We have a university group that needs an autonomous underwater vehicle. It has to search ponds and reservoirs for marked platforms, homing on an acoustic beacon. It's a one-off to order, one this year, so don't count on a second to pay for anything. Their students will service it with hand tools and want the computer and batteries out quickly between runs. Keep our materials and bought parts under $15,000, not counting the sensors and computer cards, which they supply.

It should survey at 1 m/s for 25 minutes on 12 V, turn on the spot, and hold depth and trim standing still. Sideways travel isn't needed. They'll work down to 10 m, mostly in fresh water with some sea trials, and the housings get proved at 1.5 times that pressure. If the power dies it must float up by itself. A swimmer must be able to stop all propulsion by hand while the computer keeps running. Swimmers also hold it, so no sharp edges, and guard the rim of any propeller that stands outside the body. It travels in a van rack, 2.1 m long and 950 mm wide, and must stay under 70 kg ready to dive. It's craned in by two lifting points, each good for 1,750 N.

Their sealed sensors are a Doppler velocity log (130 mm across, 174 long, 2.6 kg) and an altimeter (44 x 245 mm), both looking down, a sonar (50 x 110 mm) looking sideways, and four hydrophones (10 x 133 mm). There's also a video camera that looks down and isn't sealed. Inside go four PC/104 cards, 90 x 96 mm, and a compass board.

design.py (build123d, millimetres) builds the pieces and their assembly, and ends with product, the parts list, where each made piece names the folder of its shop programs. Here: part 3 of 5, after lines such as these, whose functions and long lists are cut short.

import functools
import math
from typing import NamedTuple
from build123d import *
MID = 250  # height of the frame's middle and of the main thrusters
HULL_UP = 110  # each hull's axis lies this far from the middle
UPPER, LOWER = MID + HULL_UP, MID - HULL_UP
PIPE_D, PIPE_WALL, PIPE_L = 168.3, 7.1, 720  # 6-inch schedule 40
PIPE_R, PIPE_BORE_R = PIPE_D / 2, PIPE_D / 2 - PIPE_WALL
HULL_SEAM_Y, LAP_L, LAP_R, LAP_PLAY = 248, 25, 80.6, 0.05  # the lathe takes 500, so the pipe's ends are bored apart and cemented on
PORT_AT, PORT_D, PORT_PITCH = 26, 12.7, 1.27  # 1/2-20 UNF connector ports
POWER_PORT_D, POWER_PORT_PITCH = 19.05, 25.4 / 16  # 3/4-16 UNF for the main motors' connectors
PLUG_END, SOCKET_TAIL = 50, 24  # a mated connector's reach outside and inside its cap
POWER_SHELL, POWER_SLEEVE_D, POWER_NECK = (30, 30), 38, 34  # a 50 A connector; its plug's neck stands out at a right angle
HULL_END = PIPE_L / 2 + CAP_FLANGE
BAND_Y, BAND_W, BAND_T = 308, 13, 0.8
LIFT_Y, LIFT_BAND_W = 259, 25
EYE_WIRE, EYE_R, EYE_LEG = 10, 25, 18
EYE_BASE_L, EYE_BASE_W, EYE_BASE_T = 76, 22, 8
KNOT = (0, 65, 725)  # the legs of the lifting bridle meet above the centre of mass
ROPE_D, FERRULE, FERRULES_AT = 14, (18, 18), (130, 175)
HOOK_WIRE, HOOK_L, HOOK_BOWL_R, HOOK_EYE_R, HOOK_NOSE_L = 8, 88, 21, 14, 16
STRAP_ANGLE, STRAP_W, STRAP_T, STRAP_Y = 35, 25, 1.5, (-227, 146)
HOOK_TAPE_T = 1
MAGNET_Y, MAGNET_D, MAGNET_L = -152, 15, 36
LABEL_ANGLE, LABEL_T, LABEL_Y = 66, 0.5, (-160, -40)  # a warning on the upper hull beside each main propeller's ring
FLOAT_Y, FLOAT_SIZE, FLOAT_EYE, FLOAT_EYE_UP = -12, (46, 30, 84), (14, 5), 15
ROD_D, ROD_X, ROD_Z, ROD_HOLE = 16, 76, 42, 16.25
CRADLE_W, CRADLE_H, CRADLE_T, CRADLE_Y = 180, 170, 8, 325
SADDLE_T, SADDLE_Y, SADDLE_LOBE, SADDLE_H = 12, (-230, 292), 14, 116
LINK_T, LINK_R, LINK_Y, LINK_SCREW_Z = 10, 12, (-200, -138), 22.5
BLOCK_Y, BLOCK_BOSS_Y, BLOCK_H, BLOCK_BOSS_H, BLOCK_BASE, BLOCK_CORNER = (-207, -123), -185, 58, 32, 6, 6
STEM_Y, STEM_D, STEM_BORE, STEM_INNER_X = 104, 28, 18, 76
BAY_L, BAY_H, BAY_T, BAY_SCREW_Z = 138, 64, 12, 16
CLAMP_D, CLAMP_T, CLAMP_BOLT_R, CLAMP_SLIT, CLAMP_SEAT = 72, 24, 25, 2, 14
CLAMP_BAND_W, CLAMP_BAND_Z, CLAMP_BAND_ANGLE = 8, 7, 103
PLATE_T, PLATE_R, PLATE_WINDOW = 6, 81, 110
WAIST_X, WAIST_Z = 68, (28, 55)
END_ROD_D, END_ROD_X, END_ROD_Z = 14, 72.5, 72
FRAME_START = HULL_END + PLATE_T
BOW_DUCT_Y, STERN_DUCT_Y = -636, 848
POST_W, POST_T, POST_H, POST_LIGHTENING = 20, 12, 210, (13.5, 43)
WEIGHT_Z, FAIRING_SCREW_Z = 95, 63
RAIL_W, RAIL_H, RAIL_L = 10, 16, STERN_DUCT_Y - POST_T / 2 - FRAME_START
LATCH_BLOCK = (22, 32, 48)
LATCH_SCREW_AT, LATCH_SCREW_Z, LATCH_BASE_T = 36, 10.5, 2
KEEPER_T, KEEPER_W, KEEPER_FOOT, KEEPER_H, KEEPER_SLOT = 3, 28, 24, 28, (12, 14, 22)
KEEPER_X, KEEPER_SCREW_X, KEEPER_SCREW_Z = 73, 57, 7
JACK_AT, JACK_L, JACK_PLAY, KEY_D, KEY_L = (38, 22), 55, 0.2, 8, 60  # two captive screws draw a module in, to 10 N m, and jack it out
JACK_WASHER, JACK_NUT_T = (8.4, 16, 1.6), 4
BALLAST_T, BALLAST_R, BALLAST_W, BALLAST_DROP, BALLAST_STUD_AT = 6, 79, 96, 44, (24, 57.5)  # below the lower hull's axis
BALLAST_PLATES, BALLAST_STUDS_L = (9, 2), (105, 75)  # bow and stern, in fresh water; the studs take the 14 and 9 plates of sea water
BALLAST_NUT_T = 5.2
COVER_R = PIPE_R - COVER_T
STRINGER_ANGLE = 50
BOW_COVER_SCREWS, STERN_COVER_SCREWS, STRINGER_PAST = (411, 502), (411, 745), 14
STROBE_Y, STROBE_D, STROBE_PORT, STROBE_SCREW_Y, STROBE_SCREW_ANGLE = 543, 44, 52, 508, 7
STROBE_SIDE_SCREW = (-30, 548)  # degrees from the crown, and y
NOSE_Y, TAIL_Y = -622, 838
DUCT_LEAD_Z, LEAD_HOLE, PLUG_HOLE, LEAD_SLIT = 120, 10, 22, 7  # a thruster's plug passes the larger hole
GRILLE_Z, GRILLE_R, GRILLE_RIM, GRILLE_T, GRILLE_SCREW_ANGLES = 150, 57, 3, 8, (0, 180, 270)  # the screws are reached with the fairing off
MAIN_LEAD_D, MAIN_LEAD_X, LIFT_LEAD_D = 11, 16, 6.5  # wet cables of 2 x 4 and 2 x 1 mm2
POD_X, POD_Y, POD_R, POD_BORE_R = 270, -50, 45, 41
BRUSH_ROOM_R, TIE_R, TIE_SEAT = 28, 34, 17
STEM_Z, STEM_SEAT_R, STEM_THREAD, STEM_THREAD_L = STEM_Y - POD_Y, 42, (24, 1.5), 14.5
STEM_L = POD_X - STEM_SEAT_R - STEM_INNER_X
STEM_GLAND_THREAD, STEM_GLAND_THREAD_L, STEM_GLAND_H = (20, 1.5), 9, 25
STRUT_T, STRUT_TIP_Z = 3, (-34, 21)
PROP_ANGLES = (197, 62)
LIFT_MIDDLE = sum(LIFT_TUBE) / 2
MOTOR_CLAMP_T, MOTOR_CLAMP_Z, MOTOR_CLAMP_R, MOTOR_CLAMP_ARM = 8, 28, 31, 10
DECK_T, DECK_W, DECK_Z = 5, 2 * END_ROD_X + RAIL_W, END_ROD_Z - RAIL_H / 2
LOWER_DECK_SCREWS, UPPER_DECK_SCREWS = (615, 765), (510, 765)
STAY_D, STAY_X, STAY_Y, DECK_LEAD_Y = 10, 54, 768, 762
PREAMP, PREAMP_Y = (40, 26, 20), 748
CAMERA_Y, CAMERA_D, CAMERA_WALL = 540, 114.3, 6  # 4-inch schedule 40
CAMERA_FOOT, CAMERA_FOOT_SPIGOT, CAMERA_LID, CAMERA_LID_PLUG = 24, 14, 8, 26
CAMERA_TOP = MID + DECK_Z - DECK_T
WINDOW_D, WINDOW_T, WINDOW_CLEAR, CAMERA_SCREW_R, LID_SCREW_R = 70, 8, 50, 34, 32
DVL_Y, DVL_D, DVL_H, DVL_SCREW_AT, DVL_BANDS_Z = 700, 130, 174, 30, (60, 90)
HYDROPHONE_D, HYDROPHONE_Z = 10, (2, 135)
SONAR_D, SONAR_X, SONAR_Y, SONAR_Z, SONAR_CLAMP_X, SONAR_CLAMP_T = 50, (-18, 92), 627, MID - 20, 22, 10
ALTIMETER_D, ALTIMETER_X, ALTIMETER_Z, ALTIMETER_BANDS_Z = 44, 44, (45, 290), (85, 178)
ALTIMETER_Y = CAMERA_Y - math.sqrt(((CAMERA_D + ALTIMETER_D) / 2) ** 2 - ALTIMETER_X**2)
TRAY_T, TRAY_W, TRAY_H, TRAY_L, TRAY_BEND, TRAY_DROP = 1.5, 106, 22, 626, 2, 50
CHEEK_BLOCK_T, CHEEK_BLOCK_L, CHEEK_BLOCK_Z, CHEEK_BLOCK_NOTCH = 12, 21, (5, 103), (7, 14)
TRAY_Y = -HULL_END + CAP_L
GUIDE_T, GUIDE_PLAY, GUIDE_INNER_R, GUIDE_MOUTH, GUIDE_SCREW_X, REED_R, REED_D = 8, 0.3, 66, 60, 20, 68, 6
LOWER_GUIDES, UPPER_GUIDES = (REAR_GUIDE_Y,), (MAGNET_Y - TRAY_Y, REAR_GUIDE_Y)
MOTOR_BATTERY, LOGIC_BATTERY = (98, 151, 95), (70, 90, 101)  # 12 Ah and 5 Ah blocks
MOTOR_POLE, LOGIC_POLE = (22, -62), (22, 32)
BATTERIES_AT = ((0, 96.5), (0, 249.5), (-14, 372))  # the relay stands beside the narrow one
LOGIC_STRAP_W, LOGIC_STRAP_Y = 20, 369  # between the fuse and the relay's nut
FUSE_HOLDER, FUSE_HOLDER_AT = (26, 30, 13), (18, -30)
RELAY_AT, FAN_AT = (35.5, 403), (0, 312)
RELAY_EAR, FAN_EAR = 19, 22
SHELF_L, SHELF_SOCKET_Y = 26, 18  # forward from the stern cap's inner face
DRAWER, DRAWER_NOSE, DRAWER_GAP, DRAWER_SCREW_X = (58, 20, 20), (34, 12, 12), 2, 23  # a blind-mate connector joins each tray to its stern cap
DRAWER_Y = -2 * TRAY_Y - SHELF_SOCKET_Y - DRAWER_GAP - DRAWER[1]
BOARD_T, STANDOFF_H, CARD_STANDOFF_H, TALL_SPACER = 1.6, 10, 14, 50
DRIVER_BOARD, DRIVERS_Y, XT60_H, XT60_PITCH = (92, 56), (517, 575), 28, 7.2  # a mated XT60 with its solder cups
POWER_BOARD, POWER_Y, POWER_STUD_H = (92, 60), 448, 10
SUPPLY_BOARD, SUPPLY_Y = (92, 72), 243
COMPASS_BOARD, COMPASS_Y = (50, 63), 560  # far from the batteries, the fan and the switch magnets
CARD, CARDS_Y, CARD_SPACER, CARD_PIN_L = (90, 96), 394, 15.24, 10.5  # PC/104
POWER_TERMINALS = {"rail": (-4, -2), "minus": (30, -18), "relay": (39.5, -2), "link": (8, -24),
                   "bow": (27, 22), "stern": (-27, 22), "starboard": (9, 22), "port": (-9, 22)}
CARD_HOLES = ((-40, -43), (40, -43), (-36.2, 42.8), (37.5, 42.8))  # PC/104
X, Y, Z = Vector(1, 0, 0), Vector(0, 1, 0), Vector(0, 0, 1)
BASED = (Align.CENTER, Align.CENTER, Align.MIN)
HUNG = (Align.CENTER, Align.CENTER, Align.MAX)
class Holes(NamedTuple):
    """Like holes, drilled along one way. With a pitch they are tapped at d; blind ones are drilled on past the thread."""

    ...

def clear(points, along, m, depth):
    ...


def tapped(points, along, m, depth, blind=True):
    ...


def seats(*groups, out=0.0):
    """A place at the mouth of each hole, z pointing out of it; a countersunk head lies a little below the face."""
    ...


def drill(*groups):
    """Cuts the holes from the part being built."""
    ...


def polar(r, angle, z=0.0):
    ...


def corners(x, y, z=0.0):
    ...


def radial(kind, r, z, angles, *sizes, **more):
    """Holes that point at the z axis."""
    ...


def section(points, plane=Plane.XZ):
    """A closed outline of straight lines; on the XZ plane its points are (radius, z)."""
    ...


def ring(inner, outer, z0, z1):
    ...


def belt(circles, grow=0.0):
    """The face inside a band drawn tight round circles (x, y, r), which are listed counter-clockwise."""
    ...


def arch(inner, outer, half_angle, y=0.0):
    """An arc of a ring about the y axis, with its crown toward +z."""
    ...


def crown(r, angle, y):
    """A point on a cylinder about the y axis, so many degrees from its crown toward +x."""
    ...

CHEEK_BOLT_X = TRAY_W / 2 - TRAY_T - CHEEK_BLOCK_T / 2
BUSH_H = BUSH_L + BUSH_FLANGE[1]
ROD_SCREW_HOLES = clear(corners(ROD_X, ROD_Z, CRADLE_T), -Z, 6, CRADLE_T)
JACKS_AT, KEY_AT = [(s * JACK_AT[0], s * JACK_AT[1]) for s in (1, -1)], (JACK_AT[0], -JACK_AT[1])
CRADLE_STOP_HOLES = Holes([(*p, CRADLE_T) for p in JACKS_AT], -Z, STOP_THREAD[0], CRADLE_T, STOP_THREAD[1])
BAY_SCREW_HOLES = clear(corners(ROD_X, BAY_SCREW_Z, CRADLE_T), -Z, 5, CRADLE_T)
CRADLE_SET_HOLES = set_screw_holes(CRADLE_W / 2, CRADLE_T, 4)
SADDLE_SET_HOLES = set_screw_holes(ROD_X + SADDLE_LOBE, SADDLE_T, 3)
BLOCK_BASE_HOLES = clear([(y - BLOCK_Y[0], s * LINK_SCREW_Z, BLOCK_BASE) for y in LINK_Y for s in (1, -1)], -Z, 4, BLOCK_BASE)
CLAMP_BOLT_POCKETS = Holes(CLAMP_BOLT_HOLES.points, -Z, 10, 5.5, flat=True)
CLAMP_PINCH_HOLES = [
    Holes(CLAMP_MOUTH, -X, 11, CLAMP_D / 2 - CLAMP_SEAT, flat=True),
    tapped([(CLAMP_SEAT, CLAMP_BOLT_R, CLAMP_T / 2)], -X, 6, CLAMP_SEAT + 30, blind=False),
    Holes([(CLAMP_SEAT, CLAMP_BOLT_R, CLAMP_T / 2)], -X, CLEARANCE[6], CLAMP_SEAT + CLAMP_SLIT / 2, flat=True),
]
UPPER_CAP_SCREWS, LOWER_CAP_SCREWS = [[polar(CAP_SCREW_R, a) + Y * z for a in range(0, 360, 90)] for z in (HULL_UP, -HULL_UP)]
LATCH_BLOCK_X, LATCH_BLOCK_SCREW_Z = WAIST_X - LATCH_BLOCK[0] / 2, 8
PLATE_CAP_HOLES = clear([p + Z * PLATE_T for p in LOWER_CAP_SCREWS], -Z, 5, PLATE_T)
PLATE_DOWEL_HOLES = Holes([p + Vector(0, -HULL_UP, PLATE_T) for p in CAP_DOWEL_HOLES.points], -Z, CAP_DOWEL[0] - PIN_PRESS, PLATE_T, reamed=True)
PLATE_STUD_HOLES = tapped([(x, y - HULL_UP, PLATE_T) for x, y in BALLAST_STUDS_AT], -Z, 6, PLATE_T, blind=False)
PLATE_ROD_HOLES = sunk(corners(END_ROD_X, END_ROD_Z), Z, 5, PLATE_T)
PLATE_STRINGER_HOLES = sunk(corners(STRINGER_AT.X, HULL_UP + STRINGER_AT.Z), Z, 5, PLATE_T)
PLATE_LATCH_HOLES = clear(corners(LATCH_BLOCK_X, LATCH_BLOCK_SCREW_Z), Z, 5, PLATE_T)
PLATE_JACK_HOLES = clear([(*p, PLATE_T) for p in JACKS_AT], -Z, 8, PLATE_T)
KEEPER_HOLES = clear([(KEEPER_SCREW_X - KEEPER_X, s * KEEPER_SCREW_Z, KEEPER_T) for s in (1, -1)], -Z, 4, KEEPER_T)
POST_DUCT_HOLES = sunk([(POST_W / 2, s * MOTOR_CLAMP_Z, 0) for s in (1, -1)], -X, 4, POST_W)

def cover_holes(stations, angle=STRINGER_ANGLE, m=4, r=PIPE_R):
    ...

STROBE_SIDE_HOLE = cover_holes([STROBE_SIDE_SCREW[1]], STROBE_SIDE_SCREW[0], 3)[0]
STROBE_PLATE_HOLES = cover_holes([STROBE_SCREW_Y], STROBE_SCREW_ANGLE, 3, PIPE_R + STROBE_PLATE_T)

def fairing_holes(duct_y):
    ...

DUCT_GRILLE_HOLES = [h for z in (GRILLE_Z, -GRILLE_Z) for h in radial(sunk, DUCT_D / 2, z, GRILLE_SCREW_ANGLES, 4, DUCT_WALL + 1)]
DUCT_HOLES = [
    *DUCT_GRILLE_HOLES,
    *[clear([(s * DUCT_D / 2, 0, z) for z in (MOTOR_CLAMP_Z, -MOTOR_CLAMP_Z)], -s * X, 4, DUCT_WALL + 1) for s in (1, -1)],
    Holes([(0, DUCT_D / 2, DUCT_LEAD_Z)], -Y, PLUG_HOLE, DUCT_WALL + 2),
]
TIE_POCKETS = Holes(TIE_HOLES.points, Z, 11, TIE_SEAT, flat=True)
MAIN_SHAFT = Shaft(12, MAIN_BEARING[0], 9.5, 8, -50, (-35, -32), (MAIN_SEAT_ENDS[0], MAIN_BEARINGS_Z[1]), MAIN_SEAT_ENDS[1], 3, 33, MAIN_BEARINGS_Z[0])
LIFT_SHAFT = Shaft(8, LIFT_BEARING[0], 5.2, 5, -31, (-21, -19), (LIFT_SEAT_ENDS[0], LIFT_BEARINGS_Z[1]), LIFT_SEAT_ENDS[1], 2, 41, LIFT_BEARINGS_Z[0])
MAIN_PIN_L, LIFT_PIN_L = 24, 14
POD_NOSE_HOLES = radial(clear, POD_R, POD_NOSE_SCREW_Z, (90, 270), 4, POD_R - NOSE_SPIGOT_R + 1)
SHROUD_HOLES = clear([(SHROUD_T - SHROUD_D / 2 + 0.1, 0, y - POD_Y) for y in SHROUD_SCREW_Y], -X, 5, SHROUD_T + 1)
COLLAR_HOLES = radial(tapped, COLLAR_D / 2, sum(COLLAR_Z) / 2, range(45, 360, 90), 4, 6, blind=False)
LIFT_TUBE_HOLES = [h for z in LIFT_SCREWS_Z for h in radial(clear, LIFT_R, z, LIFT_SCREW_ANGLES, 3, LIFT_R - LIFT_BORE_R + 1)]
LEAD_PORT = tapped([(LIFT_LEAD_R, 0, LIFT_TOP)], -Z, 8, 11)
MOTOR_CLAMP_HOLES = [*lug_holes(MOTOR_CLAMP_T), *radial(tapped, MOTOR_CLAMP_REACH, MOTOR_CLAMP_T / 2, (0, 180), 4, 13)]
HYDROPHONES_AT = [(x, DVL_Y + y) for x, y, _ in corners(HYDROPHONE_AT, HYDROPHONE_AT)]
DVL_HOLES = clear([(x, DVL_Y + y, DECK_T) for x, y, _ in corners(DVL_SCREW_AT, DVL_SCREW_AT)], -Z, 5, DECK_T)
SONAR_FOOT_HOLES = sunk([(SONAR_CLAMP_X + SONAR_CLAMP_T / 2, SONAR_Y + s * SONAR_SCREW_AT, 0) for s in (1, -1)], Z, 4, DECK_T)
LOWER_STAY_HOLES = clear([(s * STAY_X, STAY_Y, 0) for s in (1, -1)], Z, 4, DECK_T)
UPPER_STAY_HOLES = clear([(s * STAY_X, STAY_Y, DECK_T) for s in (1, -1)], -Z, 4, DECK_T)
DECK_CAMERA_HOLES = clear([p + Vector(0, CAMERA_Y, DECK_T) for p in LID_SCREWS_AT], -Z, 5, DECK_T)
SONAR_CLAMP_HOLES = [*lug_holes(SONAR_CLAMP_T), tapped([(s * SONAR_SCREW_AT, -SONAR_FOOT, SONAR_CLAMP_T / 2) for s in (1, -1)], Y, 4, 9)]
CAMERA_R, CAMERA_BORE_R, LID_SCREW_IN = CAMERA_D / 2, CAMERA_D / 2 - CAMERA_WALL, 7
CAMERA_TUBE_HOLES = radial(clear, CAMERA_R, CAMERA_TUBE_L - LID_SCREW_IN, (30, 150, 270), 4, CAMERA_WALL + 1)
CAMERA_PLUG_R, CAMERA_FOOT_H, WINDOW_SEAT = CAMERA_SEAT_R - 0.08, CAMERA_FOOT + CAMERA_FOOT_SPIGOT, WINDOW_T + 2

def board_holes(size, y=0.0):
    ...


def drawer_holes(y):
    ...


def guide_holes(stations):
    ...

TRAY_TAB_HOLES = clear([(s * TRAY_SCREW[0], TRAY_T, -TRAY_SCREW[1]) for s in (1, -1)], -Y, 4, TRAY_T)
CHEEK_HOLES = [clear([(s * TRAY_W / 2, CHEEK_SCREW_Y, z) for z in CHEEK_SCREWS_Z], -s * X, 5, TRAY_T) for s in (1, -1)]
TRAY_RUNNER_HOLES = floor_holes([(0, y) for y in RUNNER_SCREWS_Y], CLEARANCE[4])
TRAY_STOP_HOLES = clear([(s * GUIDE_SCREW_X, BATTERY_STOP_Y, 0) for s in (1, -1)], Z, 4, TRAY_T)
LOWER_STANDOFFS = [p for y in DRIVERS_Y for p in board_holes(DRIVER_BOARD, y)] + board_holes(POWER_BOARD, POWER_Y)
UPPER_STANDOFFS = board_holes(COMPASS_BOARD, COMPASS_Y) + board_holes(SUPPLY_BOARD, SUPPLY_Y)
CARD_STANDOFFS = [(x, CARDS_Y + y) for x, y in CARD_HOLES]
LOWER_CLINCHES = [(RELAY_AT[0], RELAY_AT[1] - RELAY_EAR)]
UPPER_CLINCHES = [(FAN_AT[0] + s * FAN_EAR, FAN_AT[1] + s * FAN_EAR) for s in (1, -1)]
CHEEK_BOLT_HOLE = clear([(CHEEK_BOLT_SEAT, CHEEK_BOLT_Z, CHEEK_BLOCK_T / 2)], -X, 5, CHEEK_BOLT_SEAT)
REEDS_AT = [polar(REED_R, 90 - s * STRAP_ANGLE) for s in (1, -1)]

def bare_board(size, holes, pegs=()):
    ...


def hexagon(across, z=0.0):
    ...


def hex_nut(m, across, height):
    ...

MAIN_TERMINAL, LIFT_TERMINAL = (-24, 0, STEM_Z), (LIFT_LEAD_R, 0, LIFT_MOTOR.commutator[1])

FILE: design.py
def add_worm_housing(at, angle, width):
    """A hose clamp's screw housing, standing out from the band toward the angle; a narrow band has a small one."""
    (height, length), (head_r, head_l) = ((9, 22), (3.8, 6)) if width >= BAND_W else ((6, 12), (2.5, 4))
    with Locations(Location(at, (0, 0, angle))):
        Box(height, length, width + 1, align=(Align.MIN, Align.CENTER, Align.CENTER))
        with Locations(Location(((height + 1) / 2, length / 2, 0), (-90, 0, 0))):
            Cylinder(head_r, head_l, align=BASED)


def hose_clamp(circles, housing, angle, width=BAND_W):
    with BuildPart() as band:
        extrude(belt(circles, BAND_T), width / 2, both=True)
        add_worm_housing(housing, angle, width)
        extrude(belt(circles), width, both=True, mode=Mode.SUBTRACT)
    return band.part


def make_hull_band():
    """Runs round one hull and the two rods beside it, and so draws the hull into its cradles."""
    hull, drop = (0, 0, PIPE_R), ROD_Z - HULL_UP
    return hose_clamp([hull, (-ROD_X, drop, ROD_D / 2), hull, (ROD_X, drop, ROD_D / 2)], (PIPE_R + 0.3, -36, 0), 0)


def make_lift_band():
    top = PIPE_R + EYE_BASE_T
    return hose_clamp([(0, 0, PIPE_R), (EYE_BASE_W / 2, top, 0), (-EYE_BASE_W / 2, top, 0)], polar(PIPE_R, 195), 195, LIFT_BAND_W)


def make_clamp_band():
    """Runs round a stem clamp and over the mouth of its pinch screw's hole, so that the screw can't be lost."""
    with BuildPart() as band:
        Cylinder(CLAMP_D / 2 + BAND_T, CLAMP_BAND_W)
        add_worm_housing(polar(CLAMP_D / 2, CLAMP_BAND_ANGLE), CLAMP_BAND_ANGLE, CLAMP_BAND_W)
        Cylinder(CLAMP_D / 2, 2 * CLAMP_BAND_W, mode=Mode.SUBTRACT)
    return band.part


def make_log_band():
    circles = [c for p in (polar(DVL_D / 2 + HYDROPHONE_D / 2, a) for a in range(45, 360, 90)) for c in ((0, 0, DVL_D / 2), (p.X, p.Y, HYDROPHONE_D / 2))]
    return hose_clamp(circles, polar(DVL_D / 2, -85), -85)


def make_altimeter_band():
    return hose_clamp([(0, 0, CAMERA_R), (ALTIMETER_X, ALTIMETER_Y - CAMERA_Y, ALTIMETER_D / 2)], polar(CAMERA_R, 125), 125)


def battery_strap(size, x=0.0, strap_w=STRAP_W):
    width, top, half = size[0], TRAY_T + size[2], TRAY_W / 2
    loop = [(half, 0, 0), (half, TRAY_H, 0), (x + width / 2, top, 0), (x - width / 2, top, 0), (-half, TRAY_H, 0), (-half, 0, 0)]
    with BuildPart() as strap:
        extrude(belt(loop, STRAP_T), strap_w / 2, both=True)
        extrude(belt(loop), strap_w, both=True, mode=Mode.SUBTRACT)
    return strap.part


LATCH_BASE_HOLES = clear([(LATCH_BASE_T, s * LATCH_SCREW_Z, 0) for s in (1, -1)], -X, 4, LATCH_BASE_T)


def make_draw_latch():
    """Closed over centre, its hook in the keeper's slot. The origin lies on the block, between the screws."""
    hook = CRADLE_Y + CRADLE_T + KEEPER_SLOT[2] - FRAME_START - LATCH_SCREW_AT
    strap = KEEPER_X - WAIST_X + 0.2
    with BuildPart() as latch:
        with BuildSketch(Plane.YZ):
            with Locations((0, -11)):
                RectangleRounded(30, 38, 4)
        extrude(amount=LATCH_BASE_T)
        extrude(section([(1, -28), (11, -28), (14, -22), (14, -4), (9, 20), (11, 27), (9, 27), (6, 19), (6, 8), (1, 4)]), 6, both=True)
        extrude(section([(strap, -24), (strap, hook), (1, hook), (1, hook - 3), (strap + 2.5, hook - 3), (strap + 2.5, -24)]), 5, both=True)
        with Locations((8, 0, -21)):
            Cylinder(2, 17, rotation=(90, 0, 0))
        drill(LATCH_BASE_HOLES)
    return latch.part


def make_snap_hook():
    """The origin is the middle of the wire where it bears on the lift eye. A flat sprung gate closes the mouth, from the eye's foot to the nose."""
    foot, bowl = Vector(0, HOOK_L - HOOK_EYE_R), Vector(0, HOOK_BOWL_R)
    lean = math.degrees(math.asin(HOOK_BOWL_R / (foot - bowl).length))
    back, front = bowl + polar(HOOK_BOWL_R, lean), bowl + polar(HOOK_BOWL_R, 180 - lean)
    along, out = (foot - front).normalized(), polar(1, 180 - lean)
    nose = front + along * HOOK_NOSE_L
    gate = [nose - along * 4 - out * 2, nose - along * 4 - out * 6, foot - out * 3, foot + out * 5, foot - along * 9 + out * 5]
    with BuildPart() as hook:
        with BuildLine(Plane.XZ) as path:
            Line((foot.X, foot.Y), (back.X, back.Y))
            ThreePointArc((back.X, back.Y), (0, 0), (front.X, front.Y))
            Line((front.X, front.Y), (nose.X, nose.Y))
        with BuildSketch(Plane(path.line @ 0, z_dir=path.line % 0)):
            Circle(HOOK_WIRE / 2)
        sweep()
        with Locations((0, 0, HOOK_L)):
            Torus(HOOK_EYE_R, HOOK_WIRE / 2 + 0.3, rotation=(90, 0, 0))
        extrude(section([(p.X, p.Y) for p in gate]), 2.5, both=True)
    return hook.part


def tape(r, thick, span=STRAP_Y):
    """Lies along the hull: the hook tape is stuck to it, and the switch strap clings to that. A tab of tape on the strap's end holds the pull cord."""
    with BuildPart() as strap:
        extrude(arch(r, r + thick, math.degrees(STRAP_W / PIPE_D), span[0]), span[1] - span[0], dir=Y)
    return strap.part


STRAP_TOP = PIPE_R + HOOK_TAPE_T + STRAP_T


def cut_strap_seat():
    Cylinder(STRAP_TOP, PIPE_L, rotation=(90, 0, 0), mode=Mode.SUBTRACT)


def make_switch_magnet():
    with BuildPart() as magnet:
        with Locations((0, MAGNET_Y, STRAP_TOP + MAGNET_D / 2 - 1.5)):
            Cylinder(MAGNET_D / 2, MAGNET_L, rotation=(90, 0, 0))
        cut_strap_seat()
    return magnet.part


def pebble(size, y, edge):
    with BuildPart() as part:
        with BuildSketch(Plane((0, y, STRAP_TOP - 5))):
            RectangleRounded(size[0], size[2], size[0] / 2 - 1)
        extrude(amount=size[1])
        fillet(part.edges().filter_by(Plane.XY), edge)
        cut_strap_seat()
    return part.part


def make_float():
    """Its tie runs through an eye from end to end."""
    body = pebble(FLOAT_SIZE, FLOAT_Y, 13)
    with BuildPart() as part:
        add(body)
        with BuildSketch(Plane.XZ.offset(-FLOAT_Y)):
            with Locations((0, STRAP_TOP + FLOAT_EYE_UP)):
                SlotOverall(*FLOAT_EYE)
        extrude(amount=FLOAT_SIZE[2], both=True, mode=Mode.SUBTRACT)
    return part.part


def make_strap_buckle():
    return pebble((26, 18, 40), FLOAT_Y + FLOAT_SIZE[2] / 2 + 21, 5)


PORT_RING, POWER_RING, PORT_GLAND, PORT_NUT_T, POWER_NUT_T = (13.5, 1.5), (21, 1.5), 1.15, 6, 8


def cut_face_groove(bore, cord):
    revolve(ring(bore / 2 - 0.2, bore / 2 + cord + 0.2, 0, PORT_GLAND), Axis.Z, mode=Mode.SUBTRACT)


def add_port_body(d=PORT_D, across=19, seal=PORT_RING):
    """The threaded stem and the hexagon of a fitting for a port; an O-ring under the hexagon seals on the cap's face."""
    Cylinder(d / 2, SOCKET_TAIL, align=HUNG)
    extrude(hexagon(across), 8)
    cut_face_groove(*seal)


def make_port_nut():
    """Locks a fitting from the inside, so that the cap's plastic thread doesn't hold it alone."""
    return hex_nut(PORT_D, 19, PORT_NUT_T)


def make_bulkhead_socket():
    with BuildPart() as socket:
        Cylinder(7.75, 22, align=BASED)
        add_port_body()
    return socket.part


def cable_plug(neck):
    """A keyed wet-mate plug inside its locking sleeve."""
    with BuildPart() as plug:
        revolve(section([(7.8, 11), (10.5, 11), (10.5, 30), (7.5, 33), (7.5, 41), (neck / 2, PLUG_END), (0, PLUG_END), (0, 22), (7.8, 22)]), Axis.Z)
    return plug.part


def make_power_socket():
    with BuildPart() as socket:
        Cylinder(POWER_SHELL[0] / 2 - 0.5, POWER_SHELL[1], align=BASED)
        add_port_body(POWER_PORT_D, POWER_SHELL[0], POWER_RING)
    return socket.part


def make_power_plug():
    """Its neck points along x. It is potted onto the motor's lead once that lies in the frame."""
    (shell, face), sleeve_r = POWER_SHELL, POWER_SLEEVE_D / 2
    with BuildPart() as plug:
        revolve(section([(shell / 2 - 0.45, 12), (sleeve_r, 12), (sleeve_r, face + 6), (shell / 2, face + 9), (shell / 2, PLUG_END + 9),
                         (shell / 2 - 3, PLUG_END + 12), (0, PLUG_END + 12), (0, face), (shell / 2 - 0.45, face)]), Axis.Z)
        with Locations(Location((0, 0, PLUG_END), (0, 90, 0))):
            Cone(10, MAIN_LEAD_D / 2 + 1.5, POWER_NECK, align=BASED)
    return plug.part


def make_main_switch():
    """Turned by its winged knob from outside the hull; it parts the logic battery's plus lead, and so drops the motors' relay too."""
    with BuildPart() as switch:
        Cylinder(9, 24, align=BASED)
        Box(18, 5, 36, align=BASED)
        add_port_body()
    return switch.part


def make_vent_plug():
    """Its plug is screwed out while a cap goes in or comes out, and for the vacuum test."""
    with BuildPart() as plug:
        Cylinder(7, 16, align=BASED)
        add_port_body()
    return plug.part


def make_relief_valve():
    """Lets gas out of the battery hull, and no water in."""
    with BuildPart() as valve:
        Cylinder(9, 22, align=BASED)
        add_port_body()
        drill(*radial(Holes, 9, 15, range(0, 360, 90), 3, 3))
    return valve.part


def make_pressure_sensor():
    with BuildPart() as sensor:
        Cylinder(9, 34, align=BASED)
        add_port_body()
        drill(Holes([(0, 0, 34)], -Z, 3, 10))
    return sensor.part


PENETRATOR_H, PENETRATOR_CUP, GLAND_RING, STEM_GLAND_RING = 16, 9, (8.5, PORT_RING[1]), (STEM_GLAND_THREAD[0] + 1, PORT_RING[1])


def make_penetrator():
    """The cable's sheath is potted in its cup, and the two cores go on through the stem."""
    with BuildPart() as gland:
        Cylinder(4, 8, align=HUNG)
        extrude(hexagon(13), 6)
        Cylinder(5.5, PENETRATOR_H, align=BASED)
        cut_face_groove(*GLAND_RING)
        drill(Holes([(0, 0, PENETRATOR_H)], -Z, 5.2, PENETRATOR_H + 8), Holes([(0, 0, PENETRATOR_H)], -Z, LIFT_LEAD_D + 1.5, PENETRATOR_CUP))
    return gland.part


def make_stem_gland():
    """Seals and grips the motor's lead. Its nut is tightened last, so the lead doesn't twist while the stem is screwed into the pod."""
    with BuildPart() as gland:
        revolve(section([(0, -STEM_GLAND_THREAD_L), (STEM_GLAND_THREAD[0] / 2, -STEM_GLAND_THREAD_L), (STEM_GLAND_THREAD[0] / 2, 0), (13.3, 0), (13.3, 2),
                         (11, 2), (11, STEM_GLAND_H - 4), (8, STEM_GLAND_H), (0, STEM_GLAND_H)]), Axis.Z)
        for z, height in ((2, 5), (11, 9)):
            extrude(hexagon(24, z), height)
        cut_face_groove(*STEM_GLAND_RING)
        drill(Holes([(0, 0, STEM_GLAND_H)], -Z, MAIN_LEAD_D + 0.2, STEM_GLAND_H + STEM_GLAND_THREAD_L))
    return gland.part


STROBE_LUG_HOLES = [tapped([crown(COVER_R, angle, y)], -crown(1, angle, 0), 3, 8, blind=False)
                    for angle, y in ((STROBE_SCREW_ANGLE, STROBE_SCREW_Y), (-STROBE_SCREW_ANGLE, STROBE_SCREW_Y), STROBE_SIDE_SCREW)]


def make_strobe():
    """Hangs under the bow cover by its two lugs and shines through the port."""
    with BuildPart() as strobe:
        with Locations((0, STROBE_Y, 42)):
            Cylinder(STROBE_D / 2, 41, align=BASED)
        chamfer(strobe.edges().filter_by(GeomType.CIRCLE).sort_by(Axis.Z)[-1], 5)
        extrude(arch(COVER_R - 8, COVER_R, 12, STROBE_SCREW_Y - 7), 28, dir=Y)
        extrude(arch(COVER_R - 8, COVER_R, 12, STROBE_SIDE_SCREW[1] - 6).rotate(Axis.Y, STROBE_SIDE_SCREW[0] + 7), 12, dir=Y)
        drill(*STROBE_LUG_HOLES)
    return strobe.part


LOG_HOLES = tapped(corners(DVL_SCREW_AT, DVL_SCREW_AT), -Z, 5, 13, blind=False)
LOG_PLUG_H = 25


def make_velocity_log():
    """Four transducers look down from its foot; the origin is the middle of its top."""
    with BuildPart() as log:
        Cylinder(DVL_D / 2, DVL_H, align=HUNG)
        chamfer(log.edges().filter_by(GeomType.CIRCLE).sort_by(Axis.Z)[0], 4)
        Cylinder(10, LOG_PLUG_H, align=BASED)
        drill(LOG_HOLES, Holes([polar(35, a, -DVL_H) for a in range(0, 360, 90)], Z, 44, 2))
    return log.part


def probe(d, length, neck, neck_l):
    """A sealed can that stands on z = 0, with a neck for its lead on top."""
    with BuildPart() as can:
        Cylinder(d / 2, length, align=BASED)
        fillet(can.edges().filter_by(GeomType.CIRCLE), min(d / 5, 3))
        Cylinder(neck / 2, length + neck_l, align=BASED)
    return can.part


SONAR_L, SONAR_NECK, SONAR_FACE = SONAR_X[1] - SONAR_X[0], 10, (38, 3)

SONAR_SEAMS, SONAR_SEAM = (9, 24, 41), 0.6  # from its face


def make_sonar():
    can = probe(SONAR_D, SONAR_L, 12, SONAR_NECK)
    with BuildPart() as sonar:
        add(can)
        for z in SONAR_SEAMS:
            revolve(ring(SONAR_D / 2 - SONAR_SEAM, SONAR_D, z - SONAR_SEAM / 2, z + SONAR_SEAM / 2), Axis.Z, mode=Mode.SUBTRACT)
    return sonar.part


def block(*size):
    with BuildPart() as part:
        Box(*size, align=BASED)
        fillet(part.edges().filter_by(Axis.Z), 2)
    return part.part


def disc(d, thick):
    with BuildPart() as part:
        Cylinder(d / 2, thick, align=BASED)
    return part.part


CAMERA_BODY_H, CAMERA_FLANGE_T = 80, 3
CAMERA_FLANGE_HOLES = clear([(s * CAMERA_SCREW_R, 0, CAMERA_FLANGE_T) for s in (1, -1)], -Z, 4, CAMERA_FLANGE_T)


def make_camera():
    with BuildPart() as camera:
        with BuildSketch():
            SlotOverall(2 * CAMERA_SCREW_R + 12, 44)
        extrude(amount=CAMERA_FLANGE_T)
        Box(44, 44, CAMERA_BODY_H, align=BASED)
        Cylinder(16, 24, align=HUNG)
        drill(CAMERA_FLANGE_HOLES)
    return camera.part


WEIGHT_T = 14


def make_trim_weight():
    with BuildPart() as weight:
        with Locations((0, -10)):
            Box(15, 42, WEIGHT_T, align=BASED)
        drill(clear([(0, 0, WEIGHT_T)], -Z, 5, WEIGHT_T))
    return weight.part


POLE_L, POLE_H = 10, 7


def lead_acid_block(size, pole_at):
    with BuildPart() as battery:
        Box(*size, align=BASED)
        with Locations(*[(s * pole_at[0], pole_at[1], size[2]) for s in (1, -1)]):
            Box(7, POLE_L, POLE_H, align=BASED)
    return battery.part


EAR_T, RELAY_H, FAN_H = 3, 36, 15
DRAWER_HOLES = tapped([(s * DRAWER_SCREW_X, 0, 0) for s in (1, -1)], Z, 4, 10, blind=False)


def drawer_half(mode):
    """Either half mates toward its +y: the plug has a tapered nose, and the socket the room for it."""
    (width, length, height), front = DRAWER_NOSE, Plane((0, DRAWER[1] / 2, DRAWER[2] / 2), X, Y)
    with BuildPart() as half:
        Box(*DRAWER, align=BASED)
        with BuildSketch(front):
            SlotOverall(*[size + 0.4 * (mode == Mode.SUBTRACT) for size in (width, height)])
        extrude(amount=length if mode == Mode.ADD else -length, mode=mode)
        if mode == Mode.ADD:
            chamfer(half.faces().sort_by(Axis.Y)[-1].edges(), 2)
        drill(DRAWER_HOLES)
    return half.part


def make_relay():
    with BuildPart() as relay:
        Box(28, 28, RELAY_H, align=BASED)
        Box(14, RELAY_EAR + 5, EAR_T, align=(Align.CENTER, Align.MIN, Align.MIN))
        drill(clear([(0, RELAY_EAR, EAR_T)], -Z, 4, EAR_T))
    return relay.part


def make_fan():
    """A blower: it draws in from above and blows along its -y, through the card stack."""
    with BuildPart() as fan:
        Box(2 * FAN_EAR + 8, 2 * FAN_EAR + 8, FAN_H, align=BASED)
        drill(Holes([(0, 0, FAN_H)], -Z, 34, FAN_H - 2), clear([(s * FAN_EAR, s * FAN_EAR, FAN_H) for s in (1, -1)], -Z, 4, FAN_H))
        with Locations((0, 0, 2)):
            Box(24, FAN_EAR + 4, FAN_H - 4, align=(Align.CENTER, Align.MAX, Align.MIN), mode=Mode.SUBTRACT)
            Cylinder(9, FAN_H - 3, align=BASED)
    return fan.part


HEADER_H = 9


def bought_board(size, holes, parts):
    """parts: (x, y, length, width, height) of what stands on it."""
    blank = bare_board(size, holes)
    with BuildPart() as board:
        add(blank)
        for x, y, *box in parts:
            with Locations((x, y, BOARD_T)):
                Box(*box, align=BASED)
    return board.part


def card(*chips, pins=0):
    """A PC/104 card: the stack-through bus along one side, and a header at each end. The lowest card's bus pins stand free below it."""
    bus, headers = (38, 0, 10, 72), [(0, s * (CARD[1] / 2 - 4), 56, 8, HEADER_H) for s in (1, -1)]
    board = bought_board(CARD, CARD_HOLES, [(*bus, CARD_SPACER), *headers, *chips])
    with BuildPart() as whole:
        add(board)
        if pins:
            with Locations(bus[:2]):
                Box(bus[2] - 2, bus[3] - 2, pins, align=HUNG)
    return whole.part


def make_compass():
    return bought_board(COMPASS_BOARD, board_holes(COMPASS_BOARD), [(0, 6, 16, 16, 22), (0, 4 - COMPASS_BOARD[1] / 2, 24, 8, HEADER_H)])


REED_L, REED_HEAD = 24, 4


def make_reed_switch():
    with BuildPart() as switch:
        Cylinder(REED_D / 2, REED_L, align=BASED)
        extrude(hexagon(8), -REED_HEAD)
    return switch.part


# ---------------------------------------------------------------- Places
def place(at, z=Z, x=X):
    return Location(Plane(at, x_dir=x, z_dir=z))


def on(places, *local):
    return [p * q for p in places for q in local]


def across(y, x=0.0):
    """A plate across the frame: its y points up and its z toward the bow."""
    return place((x, y, MID), -Y)


def up(*heights):
    return [Pos(0, 0, z) for z in heights]


def flipped(z):
    return place((0, 0, z), -Z)


def cross_pins(shaft, length):
    return [place((-length / 2, 0, h.points[0][2]), X, Y) for h in shaft.holes]


ENDS = [Location(), Rot(0, 0, 180)]  # bow, stern
SIDES = [Location(), Pos(0, 0, 2 * MID) * Rot(0, 180, 0)]  # port, starboard
HULLS = (UPPER, LOWER)

end_cradles = on(ENDS, across(-CRADLE_Y))
mid_cradles = [Pos(0, STEM_Y, 0) * end * across(-BAY_L / 2) for end in ENDS]
saddles = [across(y) for y in SADDLE_Y]
frame_rods = [place((x, -CRADLE_Y, MID + z), Y) for x, z, _ in corners(ROD_X, ROD_Z)]
links = on(SIDES, *[across(y + LINK_T / 2, ROD_X) for y in LINK_Y])
shroud_blocks = on(SIDES, place((ROD_X + LINK_R, BLOCK_Y[0], MID), X, Y))
thruster_plates = on(SIDES, place((ROD_X - BAY_T / 2, STEM_Y, MID), X, Y))
stem_clamps = on(thruster_plates, *up(BAY_T))
keepers = on(end_cradles, *on(ENDS, Pos(KEEPER_X, 0, CRADLE_T)))
rod_screws = on(end_cradles, *seats(ROD_SCREW_HOLES))
bay_screws = on(mid_cradles, *seats(BAY_SCREW_HOLES))
rod_set_screws = on(mid_cradles, *seats(*CRADLE_SET_HOLES))
saddle_set_screws = on(saddles, *seats(*SADDLE_SET_HOLES))
block_screws = on(shroud_blocks, *seats(BLOCK_BASE_HOLES))
clamp_bolts = on(stem_clamps, *seats(CLAMP_BOLT_POCKETS, out=-CLAMP_BOLT_POCKETS.depth))
pinch_screws = on(stem_clamps, *seats(CLAMP_PINCH_HOLES[1]))
keeper_screws = on(keepers, *seats(KEEPER_HOLES))
stop_sleeves = on(end_cradles, *seats(CRADLE_STOP_HOLES))

hull_ends = [place((0, s * (HULL_SEAM_Y - LAP_L), z), s * Y) for z in HULLS for s in (-1, 1)]
hull_bands = [place((0, s * BAND_Y, z), way) for z, way in ((UPPER, -Y), (LOWER, Y)) for s in (-1, 1)]
eye_bases = [Pos(0, s * LIFT_Y, UPPER + PIPE_R) for s in (-1, 1)]
eye_centres = [at.position + Z * (1 + EYE_LEG) for at in eye_bases]
slings = [(Vector(KNOT) - c).normalized() for c in eye_centres]
snap_hooks = [place(c + way * (EYE_R - EYE_WIRE / 2 - HOOK_WIRE / 2 - 0.05), way) for c, way in zip(eye_centres, slings)]
ferrules = on(snap_hooks, *up(*FERRULES_AT))
straps = [Pos(0, 0, UPPER) * Rot(0, s * STRAP_ANGLE, 0) for s in (1, -1)]  # motor kill, mission start
warning_labels = [Pos(0, 0, UPPER) * Rot(0, s * LABEL_ANGLE, 0) for s in (1, -1)]

pods = on(SIDES, place((POD_X, POD_Y, MID), Y))
main_rotors = [pod * Rot(0, 0, -angle) for pod, angle in zip(pods, PROP_ANGLES)]
main_pins = on(main_rotors, *cross_pins(MAIN_SHAFT, MAIN_PIN_L))
stems = on(pods, place((-STEM_SEAT_R - STEM_L, 0, STEM_Z), X, Y))
stem_glands = on(stems, flipped(0))
struts = on(pods, *[Rot(0, 0, a) * place((0, STRUT_T / 2, 0), -Y) for a in range(0, 360, 90)])
tie_washers = on(pods, *seats(TIE_POCKETS, out=-TIE_SEAT))
tie_screws = on(tie_washers, *up(1))
pod_nose_screws = on(pods, *seats(*POD_NOSE_HOLES))
collar_screws = on(pods, *seats(*COLLAR_HOLES))
shroud_screws = on(pods, *seats(SHROUD_HOLES))

plates = on(ENDS, across(-HULL_END))
caps = on(ENDS, *[place((0, -HULL_END, z), Y, -X) for z in HULLS])
end_rods = [Pos(*p) for p in corners(END_ROD_X, END_ROD_Z, PLATE_T)]
stringers = [Pos(x, y, PLATE_T) * Rot(0, 0, math.copysign(90 - math.copysign(STRINGER_ANGLE, x), y)) for x, y, _ in PLATE_STRINGER_HOLES.points]
latch_blocks = on(plates, *on(ENDS, Pos(LATCH_BLOCK_X, 0, PLATE_T)))
latches = on(latch_blocks, Pos(LATCH_BLOCK[0] / 2, 0, LATCH_SCREW_AT))
cap_screws = on(plates, *seats(PLATE_CAP_HOLES))
cap_dowels = on(plates, *[place(p, -Z) for p in PLATE_DOWEL_HOLES.points])
cap_bushes = on(plates, *[Pos(p) for p in UPPER_CAP_SCREWS])
bush_screws = on(cap_bushes, *up(BUSH_H))
ballast_seats = [on([plate], *seats(PLATE_STUD_HOLES)) for plate in plates]
studs = [on(pair, *up(length - PLATE_T)) for pair, length in zip(ballast_seats, BALLAST_STUDS_L)]
ballast = [on([plate], *[Pos(0, -HULL_UP, PLATE_T + BALLAST_NUT_T + k * BALLAST_T) for k in range(count)]) for plate, count in zip(plates, BALLAST_PLATES)]
ballast_nuts = [at * Pos(0, 0, BALLAST_NUT_T + count * BALLAST_T) for pair, count in zip(ballast_seats, BALLAST_PLATES) for at in pair]
end_rod_screws = on(plates, *seats(PLATE_ROD_HOLES))
stringer_screws = on(plates, *seats(PLATE_STRINGER_HOLES))[:6]
latch_block_screws = on(plates, *seats(PLATE_LATCH_HOLES))
latch_screws = on(latches, *seats(LATCH_BASE_HOLES))
jack_seats = on(plates, *seats(PLATE_JACK_HOLES))
jack_washers, jack_screws = on(jack_seats, Location(), flipped(-PLATE_T)), on(jack_seats, *up(JACK_WASHER[2]))
jack_nuts = on(jack_seats, *[flipped(-PLATE_T - JACK_WASHER[2] - JACK_PLAY - k * JACK_NUT_T) for k in (0, 1)])  # jammed against each other
key_pins = on(plates, place((*KEY_AT, PLATE_T), -Z))

ducts = [Pos(0, y, MID) * end for y, end in zip((BOW_DUCT_Y, STERN_DUCT_Y), ENDS)]
posts = on(ducts, *on(ENDS, place((END_ROD_X, 0, 0), -Y)))
motor_clamps = on(ducts, *up(MOTOR_CLAMP_Z - MOTOR_CLAMP_T / 2, -MOTOR_CLAMP_Z - MOTOR_CLAMP_T / 2))
duct_grilles = on(ducts, *up(GRILLE_Z - GRILLE_T / 2, -GRILLE_Z - GRILLE_T / 2))
grille_screws = on(ducts, *seats(*DUCT_GRILLE_HOLES))
lifts = on(ducts, Pos(0, 0, -LIFT_MIDDLE) * Rot(0, 0, -90))
lift_pins = on(lifts, *cross_pins(LIFT_SHAFT, LIFT_PIN_L))
penetrators = on(lifts, *seats(LEAD_PORT))
lift_screws = on(lifts, *seats(*LIFT_TUBE_HOLES))
duct_screws = on(posts, *seats(POST_DUCT_HOLES))
post_screws = on(ducts, *[place((x, -POST_T / 2, z), -Y) for x, z, _ in corners(END_ROD_X, END_ROD_Z)])
weights = on(ducts[1:], *[place((s * END_ROD_X, POST_T / 2, -WEIGHT_Z), Y, -X) for s in (1, -1)])
weight_screws = on(weights, *up(WEIGHT_T))

nose, tail = Pos(0, NOSE_Y, MID), Pos(0, TAIL_Y, MID) * ENDS[1]
bow_cover, belly_cover, stern_cover = Pos(0, 0, UPPER) * ENDS[1], Pos(0, 0, LOWER) * Rot(180, 0, 0), Pos(0, 0, UPPER)
fairing_screws = on([nose], *seats(*fairing_holes(BOW_DUCT_Y - NOSE_Y))) + on([tail], *seats(*fairing_holes(TAIL_Y - STERN_DUCT_Y)))
cover_screws = on([bow_cover, belly_cover], *seats(*cover_holes(BOW_COVER_SCREWS)))
stern_cover_screws = on([stern_cover], *seats(*cover_holes(STERN_COVER_SCREWS)))
strobe_screws = on([bow_cover], *seats(*STROBE_PLATE_HOLES, STROBE_SIDE_HOLE))

lower_deck, upper_deck = up(MID - DECK_Z, CAMERA_TOP)
sonar_clamp = place((SONAR_CLAMP_X, SONAR_Y, SONAR_Z), X, Y)
camera_foot, camera_tube, camera = [Pos(0, CAMERA_Y, z) for z in (0, CAMERA_FOOT, CAMERA_FOOT_H)]
camera_lid = place((0, CAMERA_Y, CAMERA_TOP), -Z)
lug_screws = on(motor_clamps, *seats(MOTOR_CLAMP_HOLES[0])) + on([sonar_clamp], *seats(SONAR_CLAMP_HOLES[0]))
deck_screws = [place((s * END_ROD_X, y, MID + k * (END_ROD_Z + RAIL_H / 2)), k * Z)
               for k, stations in ((-1, LOWER_DECK_SCREWS), (1, UPPER_DECK_SCREWS)) for y in stations for s in (1, -1)]
stay_screws = on([lower_deck], *seats(LOWER_STAY_HOLES)) + on([upper_deck], *seats(UPPER_STAY_HOLES))
sensor_screws = on([lower_deck], *seats(DVL_HOLES)) + on([upper_deck], *seats(DECK_CAMERA_HOLES))
sonar_screws = on([lower_deck], *seats(SONAR_FOOT_HOLES))
lid_screws = on([camera_tube], *seats(*CAMERA_TUBE_HOLES))
camera_screws = on([camera], *seats(CAMERA_FLANGE_HOLES))
duct_grommets = on(ducts, *seats(DUCT_HOLES[-1]))
grommets = [upper_deck * Pos(0, DECK_LEAD_Y, DECK_T)] + on([lower_deck], *[Pos(x, y, DECK_T) for x, y in HYDROPHONES_AT])


def cap_port(end, hull, side, level):
    return place((side * PORT_AT, end * HULL_END, hull + level * PORT_AT), end * Y)


# What sits in each port. A plug mates only with its own kind of socket, and the sensors' sockets all have 12 V and ground on the same contacts.
FITTINGS = {
    "Link socket": {"upper link": cap_port(-1, UPPER, 1, -1), "lower link": cap_port(-1, LOWER, 1, 1)},
    "Power socket": {"port": cap_port(1, LOWER, 1, 1), "starboard": cap_port(1, LOWER, -1, 1)},
    "Thruster socket": {"bow thruster": cap_port(-1, LOWER, -1, 1), "stern thruster": cap_port(1, LOWER, -1, -1)},
    "Tether socket": {"tether": cap_port(-1, UPPER, -1, -1)},
    "Bulkhead socket": {"camera": cap_port(1, UPPER, 1, 1), "log": cap_port(1, UPPER, -1, 1), "sonars": cap_port(1, UPPER, 1, -1),
                        "hydrophones": cap_port(1, UPPER, -1, -1), "lid": Pos(0, CAMERA_Y, CAMERA_TOP)},
    "Vent plug": {"upper vent": cap_port(-1, UPPER, -1, 1), "lower vent": cap_port(1, LOWER, 1, -1)},
    "Relief valve": {"relief": cap_port(-1, LOWER, -1, -1)},
    "Main switch": {"switch": cap_port(-1, LOWER, 1, -1)},
    "Pressure sensor": {"pressure": cap_port(-1, UPPER, 1, 1)},
}
PLUGS = {"Link socket": "Link plug", "Power socket": "Power plug", "Thruster socket": "Thruster plug",
         "Tether socket": "Dummy plug", "Bulkhead socket": "Cable plug"}
PORTS = {name: at for some in FITTINGS.values() for name, at in some.items()}
PORT_COPIES = {name: (kind, n) for kind, some in FITTINGS.items() for n, name in enumerate(some, 1)}
SMALL_PORTS = [name for name in PORTS if name not in FITTINGS["Power socket"]]
ports, power_ports = [PORTS[name] for name in SMALL_PORTS], list(FITTINGS["Power socket"].values())
power_plugs = [place(at.position, Y, Vector(s * MAIN_LEAD_X, HULL_END, MID) - at.position) for at, s in zip(power_ports, (1, -1))]

upper_tray, lower_tray = trays = [Pos(0, TRAY_Y, z - TRAY_DROP) for z in HULLS]
guides = [t * place((0, y + GUIDE_T / 2, TRAY_DROP), -Y) for t, stations in zip(trays, (UPPER_GUIDES, LOWER_GUIDES)) for y in stations]
reeds = on(guides[:1], *[Pos(p) for p in REEDS_AT])
standoffs = on([upper_tray], *[Pos(*p) for p in UPPER_STANDOFFS]) + on([lower_tray], *[Pos(*p) for p in LOWER_STANDOFFS])
clinch_nuts = on([upper_tray], *[place(p, -Z) for p in UPPER_CLINCHES]) + on([lower_tray], *[place(p, -Z) for p in LOWER_CLINCHES])
card_standoffs = on([upper_tray], *[Pos(*p) for p in CARD_STANDOFFS])
cheek_blocks = on(trays, *[place((s * CHEEK_BOLT_X - CHEEK_BLOCK_T / 2, 0, 0), X, Y) for s in (1, -1)])
cheek_bolts, cheek_screws = on(cheek_blocks, *seats(CHEEK_BOLT_HOLE)), on(trays, *seats(*CHEEK_HOLES))
runners, runner_screws = on(trays, place((-GUIDE_T / 2, 0, 0), X, Y)), on(trays, *seats(TRAY_RUNNER_HOLES))
shelves = [ENDS[1] * t for t in trays]
tray_screws = on(trays + shelves, *seats(TRAY_TAB_HOLES))
drawer_plugs, drawer_sockets = on(trays, Pos(0, DRAWER_Y, TRAY_T)), on(shelves, Pos(0, SHELF_SOCKET_Y, TRAY_T))
drawer_screws = on(trays, *seats(drawer_holes(DRAWER_Y))) + on(shelves, *seats(drawer_holes(SHELF_SOCKET_Y)))
guide_screws = on([upper_tray], *seats(guide_holes(UPPER_GUIDES))) + on([lower_tray], *seats(guide_holes(LOWER_GUIDES)))
BATTERY_KINDS = [(MOTOR_BATTERY, MOTOR_POLE), (MOTOR_BATTERY, MOTOR_POLE), (LOGIC_BATTERY, LOGIC_POLE)]
batteries = on([lower_tray], *[Pos(*at, TRAY_T) for at in BATTERIES_AT])
fuse_holders = [at * Pos(*FUSE_HOLDER_AT, size[2]) for at, (size, _) in zip(batteries, BATTERY_KINDS)]
battery_straps = on([lower_tray], *[place((0, y, 0), -Y) for y in (BATTERIES_AT[0][1], BATTERIES_AT[1][1], LOGIC_STRAP_Y)])
stop_screws = on([lower_tray], *seats(TRAY_STOP_HOLES))
power_board = lower_tray * Pos(0, POWER_Y, STANDOFF_H)
BATTERIES, BATTERY_STRAPS = ("Motor battery-1", "Motor battery-2", "Logic battery-1"), ("Battery strap-1", "Battery strap-2", "Short battery strap-1")
BATTERY_FUSES = ("Motor fuse-1", "Motor fuse-2", "Logic fuse-1")
DRIVER_LEVELS = [STANDOFF_H + k * (BOARD_T + TALL_SPACER) for k in range(2)]
CARD_LEVELS = [CARD_STANDOFF_H + k * (BOARD_T + CARD_SPACER) for k in range(4)]
drivers = on([lower_tray], *[Pos(0, y, z) * ENDS[1] for z in DRIVER_LEVELS for y in DRIVERS_Y])
driver_spacers = on(drivers[:2], *[Pos(x, y, BOARD_T) for x, y in board_holes(DRIVER_BOARD)])
cards = on([upper_tray], *[Pos(0, CARDS_Y, z) for z in CARD_LEVELS])
card_spacers = on(cards[:3], *[Pos(x, y, BOARD_T) for x, y in CARD_HOLES])
compass, supply_board = on([upper_tray], Pos(0, COMPASS_Y, STANDOFF_H + TALL_SPACER), Pos(0, SUPPLY_Y, STANDOFF_H))
compass_spacers = on([compass], *[Pos(x, y, -TALL_SPACER) for x, y in board_holes(COMPASS_BOARD)])
board_screws = [
    at * Pos(x, y, BOARD_T)
    for at, holes in ((compass, board_holes(COMPASS_BOARD)), (supply_board, board_holes(SUPPLY_BOARD)), (cards[3], CARD_HOLES),
                      *[(d, board_holes(DRIVER_BOARD)) for d in drivers[2:]], (power_board, board_holes(POWER_BOARD)))
    for x, y in holes
]
fan_screws = on([upper_tray], *[Pos(x, y, TRAY_T + FAN_H) for x, y in UPPER_CLINCHES])
ear_screws = on([lower_tray], *[Pos(x, y, TRAY_T + EAR_T) for x, y in LOWER_CLINCHES])


# ---------------------------------------------------------------- Cables
def point(at, *xyz):
    return (at * Pos(*xyz)).position


CABLE_FINISH = {"black": "black rubber", "blue": "#1c78d8 plastic", "yellow": "#e8cc1c plastic", "grey": "#8c8f93 plastic"}


def lead(d, colour, *route, bend=4):
    """A cable laid along a route whose corners are rounded to so many diameters."""
    route = [Vector(p) for p in route]
    legs = [b - a for a, b in zip(route, route[1:])]
    half_turns = [0, *(math.tan(math.radians(a.get_angle(b)) / 2) for a, b in zip(legs, legs[1:])), 0]
    room = [(leg.length - 1) / max(half_turns[k] + half_turns[k + 1], 0.01) for k, leg in enumerate(legs)]
    through = [(route[0], legs[0])]
    for k in range(1, len(legs)):
        back = min(room[k - 1], room[k], bend * d) * half_turns[k]
        through += [(route[k] - legs[k - 1].normalized() * back, legs[k - 1]), (route[k] + legs[k].normalized() * back, legs[k])]
    through.append((route[-1], legs[-1]))
    kept = [t for t, after in zip(through[1:], through[2:]) if (after[0] - t[0]).length > 2 and (t[0] - route[0]).length > 2]
    return {"d": d, "finish": CABLE_FINISH.get(colour, f"{colour} plastic"),
            "through": [["frame", [round(v, 2) for v in p], [round(v, 3) for v in way.normalized()]] for p, way in (through[0], *kept, through[-1])]}


def plug(name, reach):
    """The last two points of a route into a plug."""
    return point(PORTS[name], 0, 0, PLUG_END + reach), point(PORTS[name], 0, 0, PLUG_END)


def pins(name, reach, x=0.0):
    """The first two points of a route from a socket's inner end, x to the side of its middle."""
    return [point(PORTS[name], 0, 0, -SOCKET_TAIL - out) + X * x for out in (0, reach)]


def terminal(board, xy, rise):
    """The last two points of a route down onto a board."""
    return point(board, *xy, BOARD_T + rise), point(board, *xy, BOARD_T)


def header(level, x, end, reach=22):
    """The last two points of a route into a card's bow (-1) or stern (1) header."""
    return [point(cards[level], x, end * (CARD[1] / 2 + out), BOARD_T + HEADER_H / 2) for out in (reach, 0)]


def low(*points):
    return [point(lower_tray, *p) for p in points]


def high(*points):
    return [point(upper_tray, *p) for p in points]


def pole(battery, side, way=1):
    """The face of a battery's plus (1) or minus (-1) pole that looks aft (1) or forward (-1)."""
    size, (x, y) = BATTERY_KINDS[battery]
    return point(batteries[battery], side * x, y + way * POLE_L / 2, size[2] + POLE_H - 2.5)


def holder(battery, run):
    """The first two points of a route aft, or forward if the run is negative, from a battery's own fuse."""
    return [point(fuse_holders[battery], 0, math.copysign(FUSE_HOLDER[1] / 2, run) + y, FUSE_HOLDER[2] / 2) for y in (0, run)]


def drawer(half, x, rise):
    """The last two points of a route down into a drawer plug or socket; x is the vehicle's."""
    return [half.position + Vector(x, 0, DRAWER[2] + z) for z in (rise, 0)]


def back(socket, x):
    """The last two points of a route into the back of a drawer socket."""
    return [socket.position + Vector(x, DRAWER[1] / 2 + y, DRAWER[2] - 4) for y in (8, 0)]


def power(name, z, x=0.0, y=0.0):
    """The last two points of a route from a height over the tray down onto the power board, x and y to the side of a terminal's middle."""
    at, top = POWER_TERMINALS[name], POWER_STUD_H if name in ("rail", "minus") else 0
    return terminal(power_board * Pos(0, 0, top), (at[0] + x, at[1] + y), z - STANDOFF_H - BOARD_T - top)


def relay(x, y, z):
    """The last two points of a route from a height over the tray down onto the relay."""
    return low(*[(RELAY_AT[0] + x, RELAY_AT[1] + y, level) for level in (z, TRAY_T + RELAY_H)])

def wet_leads():
    side = -CAMERA_R - 7  # the stern's leads pass the camera on the starboard side
    lead_z = MID + DUCT_LEAD_Z
    cups = [point(at, 0, 0, PENETRATOR_H - PENETRATOR_CUP) for at in penetrators]
    rises = [[cup, Vector(cup.X, cup.Y, lead_z)] for cup in cups]
    deck = MID - DECK_Z + DECK_T
    return [
        *[lead(MAIN_LEAD_D, "black", point(pod, *MAIN_TERMINAL), (s * MAIN_LEAD_X, STEM_Y, MID), (s * MAIN_LEAD_X, HULL_END + PLUG_END, MID),
               point(at, POWER_NECK, 0, PLUG_END), bend=3.05) for pod, s, at in zip(pods, (1, -1), power_plugs)],
        *[lead(2.4, colour, point(at, *LIFT_TERMINAL) + X * x, cup + X * x) for at, cup in zip(lifts, cups) for colour, x in (("red", 1.25), ("black", -1.25))],
        lead(LIFT_LEAD_D, "black", *rises[0], (0, -484, lead_z), *plug("bow thruster", 55), bend=3.05),
        lead(LIFT_LEAD_D, "black", *rises[1], (0, DECK_LEAD_Y, lead_z), (0, DECK_LEAD_Y, 240), (-42, 757, 220), (side, 720, 212), (side, 490, 212),
             (-PORT_AT, 468, 195), *plug("stern thruster", 48), bend=3.05),
        lead(9, "yellow", *plug("upper link", 55)[::-1], *plug("lower link", 55)),
        lead(6, "black", *plug("lid", 40)[::-1], *plug("camera", 40)),
        lead(7, "black", (0, DVL_Y, MID - DECK_Z + LOG_PLUG_H), (0, DVL_Y, 233.5), (side - 8, 670, 233.5), (side - 8, 625, 285), (side, 585, 285), (side, 495, 285),
             (-PORT_AT, 462, 300), *plug("log", 42)),
        lead(5, "grey", (-10, PREAMP_Y, deck + PREAMP[2]), (-10, PREAMP_Y, 230), (side - 1, 725, 230), (side - 1, 695, 250), (side, 480, 250), (-42, 446, 280),
             *plug("hydrophones", 26)),
        lead(5, "black", (SONAR_X[0] - SONAR_NECK, SONAR_Y, SONAR_Z), (side, SONAR_Y, SONAR_Z), (side, 485, SONAR_Z), (-5, 460, 290), *plug("sonars", 26)),
        lead(5, "black", (ALTIMETER_X, ALTIMETER_Y, ALTIMETER_Z[1] + 8), (ALTIMETER_X, ALTIMETER_Y, UPPER - PORT_AT), *plug("sonars", 20)),
        *[lead(3, "grey", (x, y, HYDROPHONE_Z[1] + 6), (x, y, deck + 14), (math.copysign(PREAMP[0] / 2, x), y, deck + 14)) for x, y in HYDROPHONES_AT[:2]],
        *[lead(3, "grey", (x, y, HYDROPHONE_Z[1] + 6), (x, y, deck + 14), (x, 712, deck + 14), (x / 3, PREAMP_Y - PREAMP[1] / 2, deck + 14))
          for x, y in HYDROPHONES_AT[2:]],
        lead(4, "black", point(camera, 0, 0, CAMERA_BODY_H), pins("lid", 0)[0]),
    ]


ROOF = 119  # over the tray: the height at which the link's cores pass the batteries
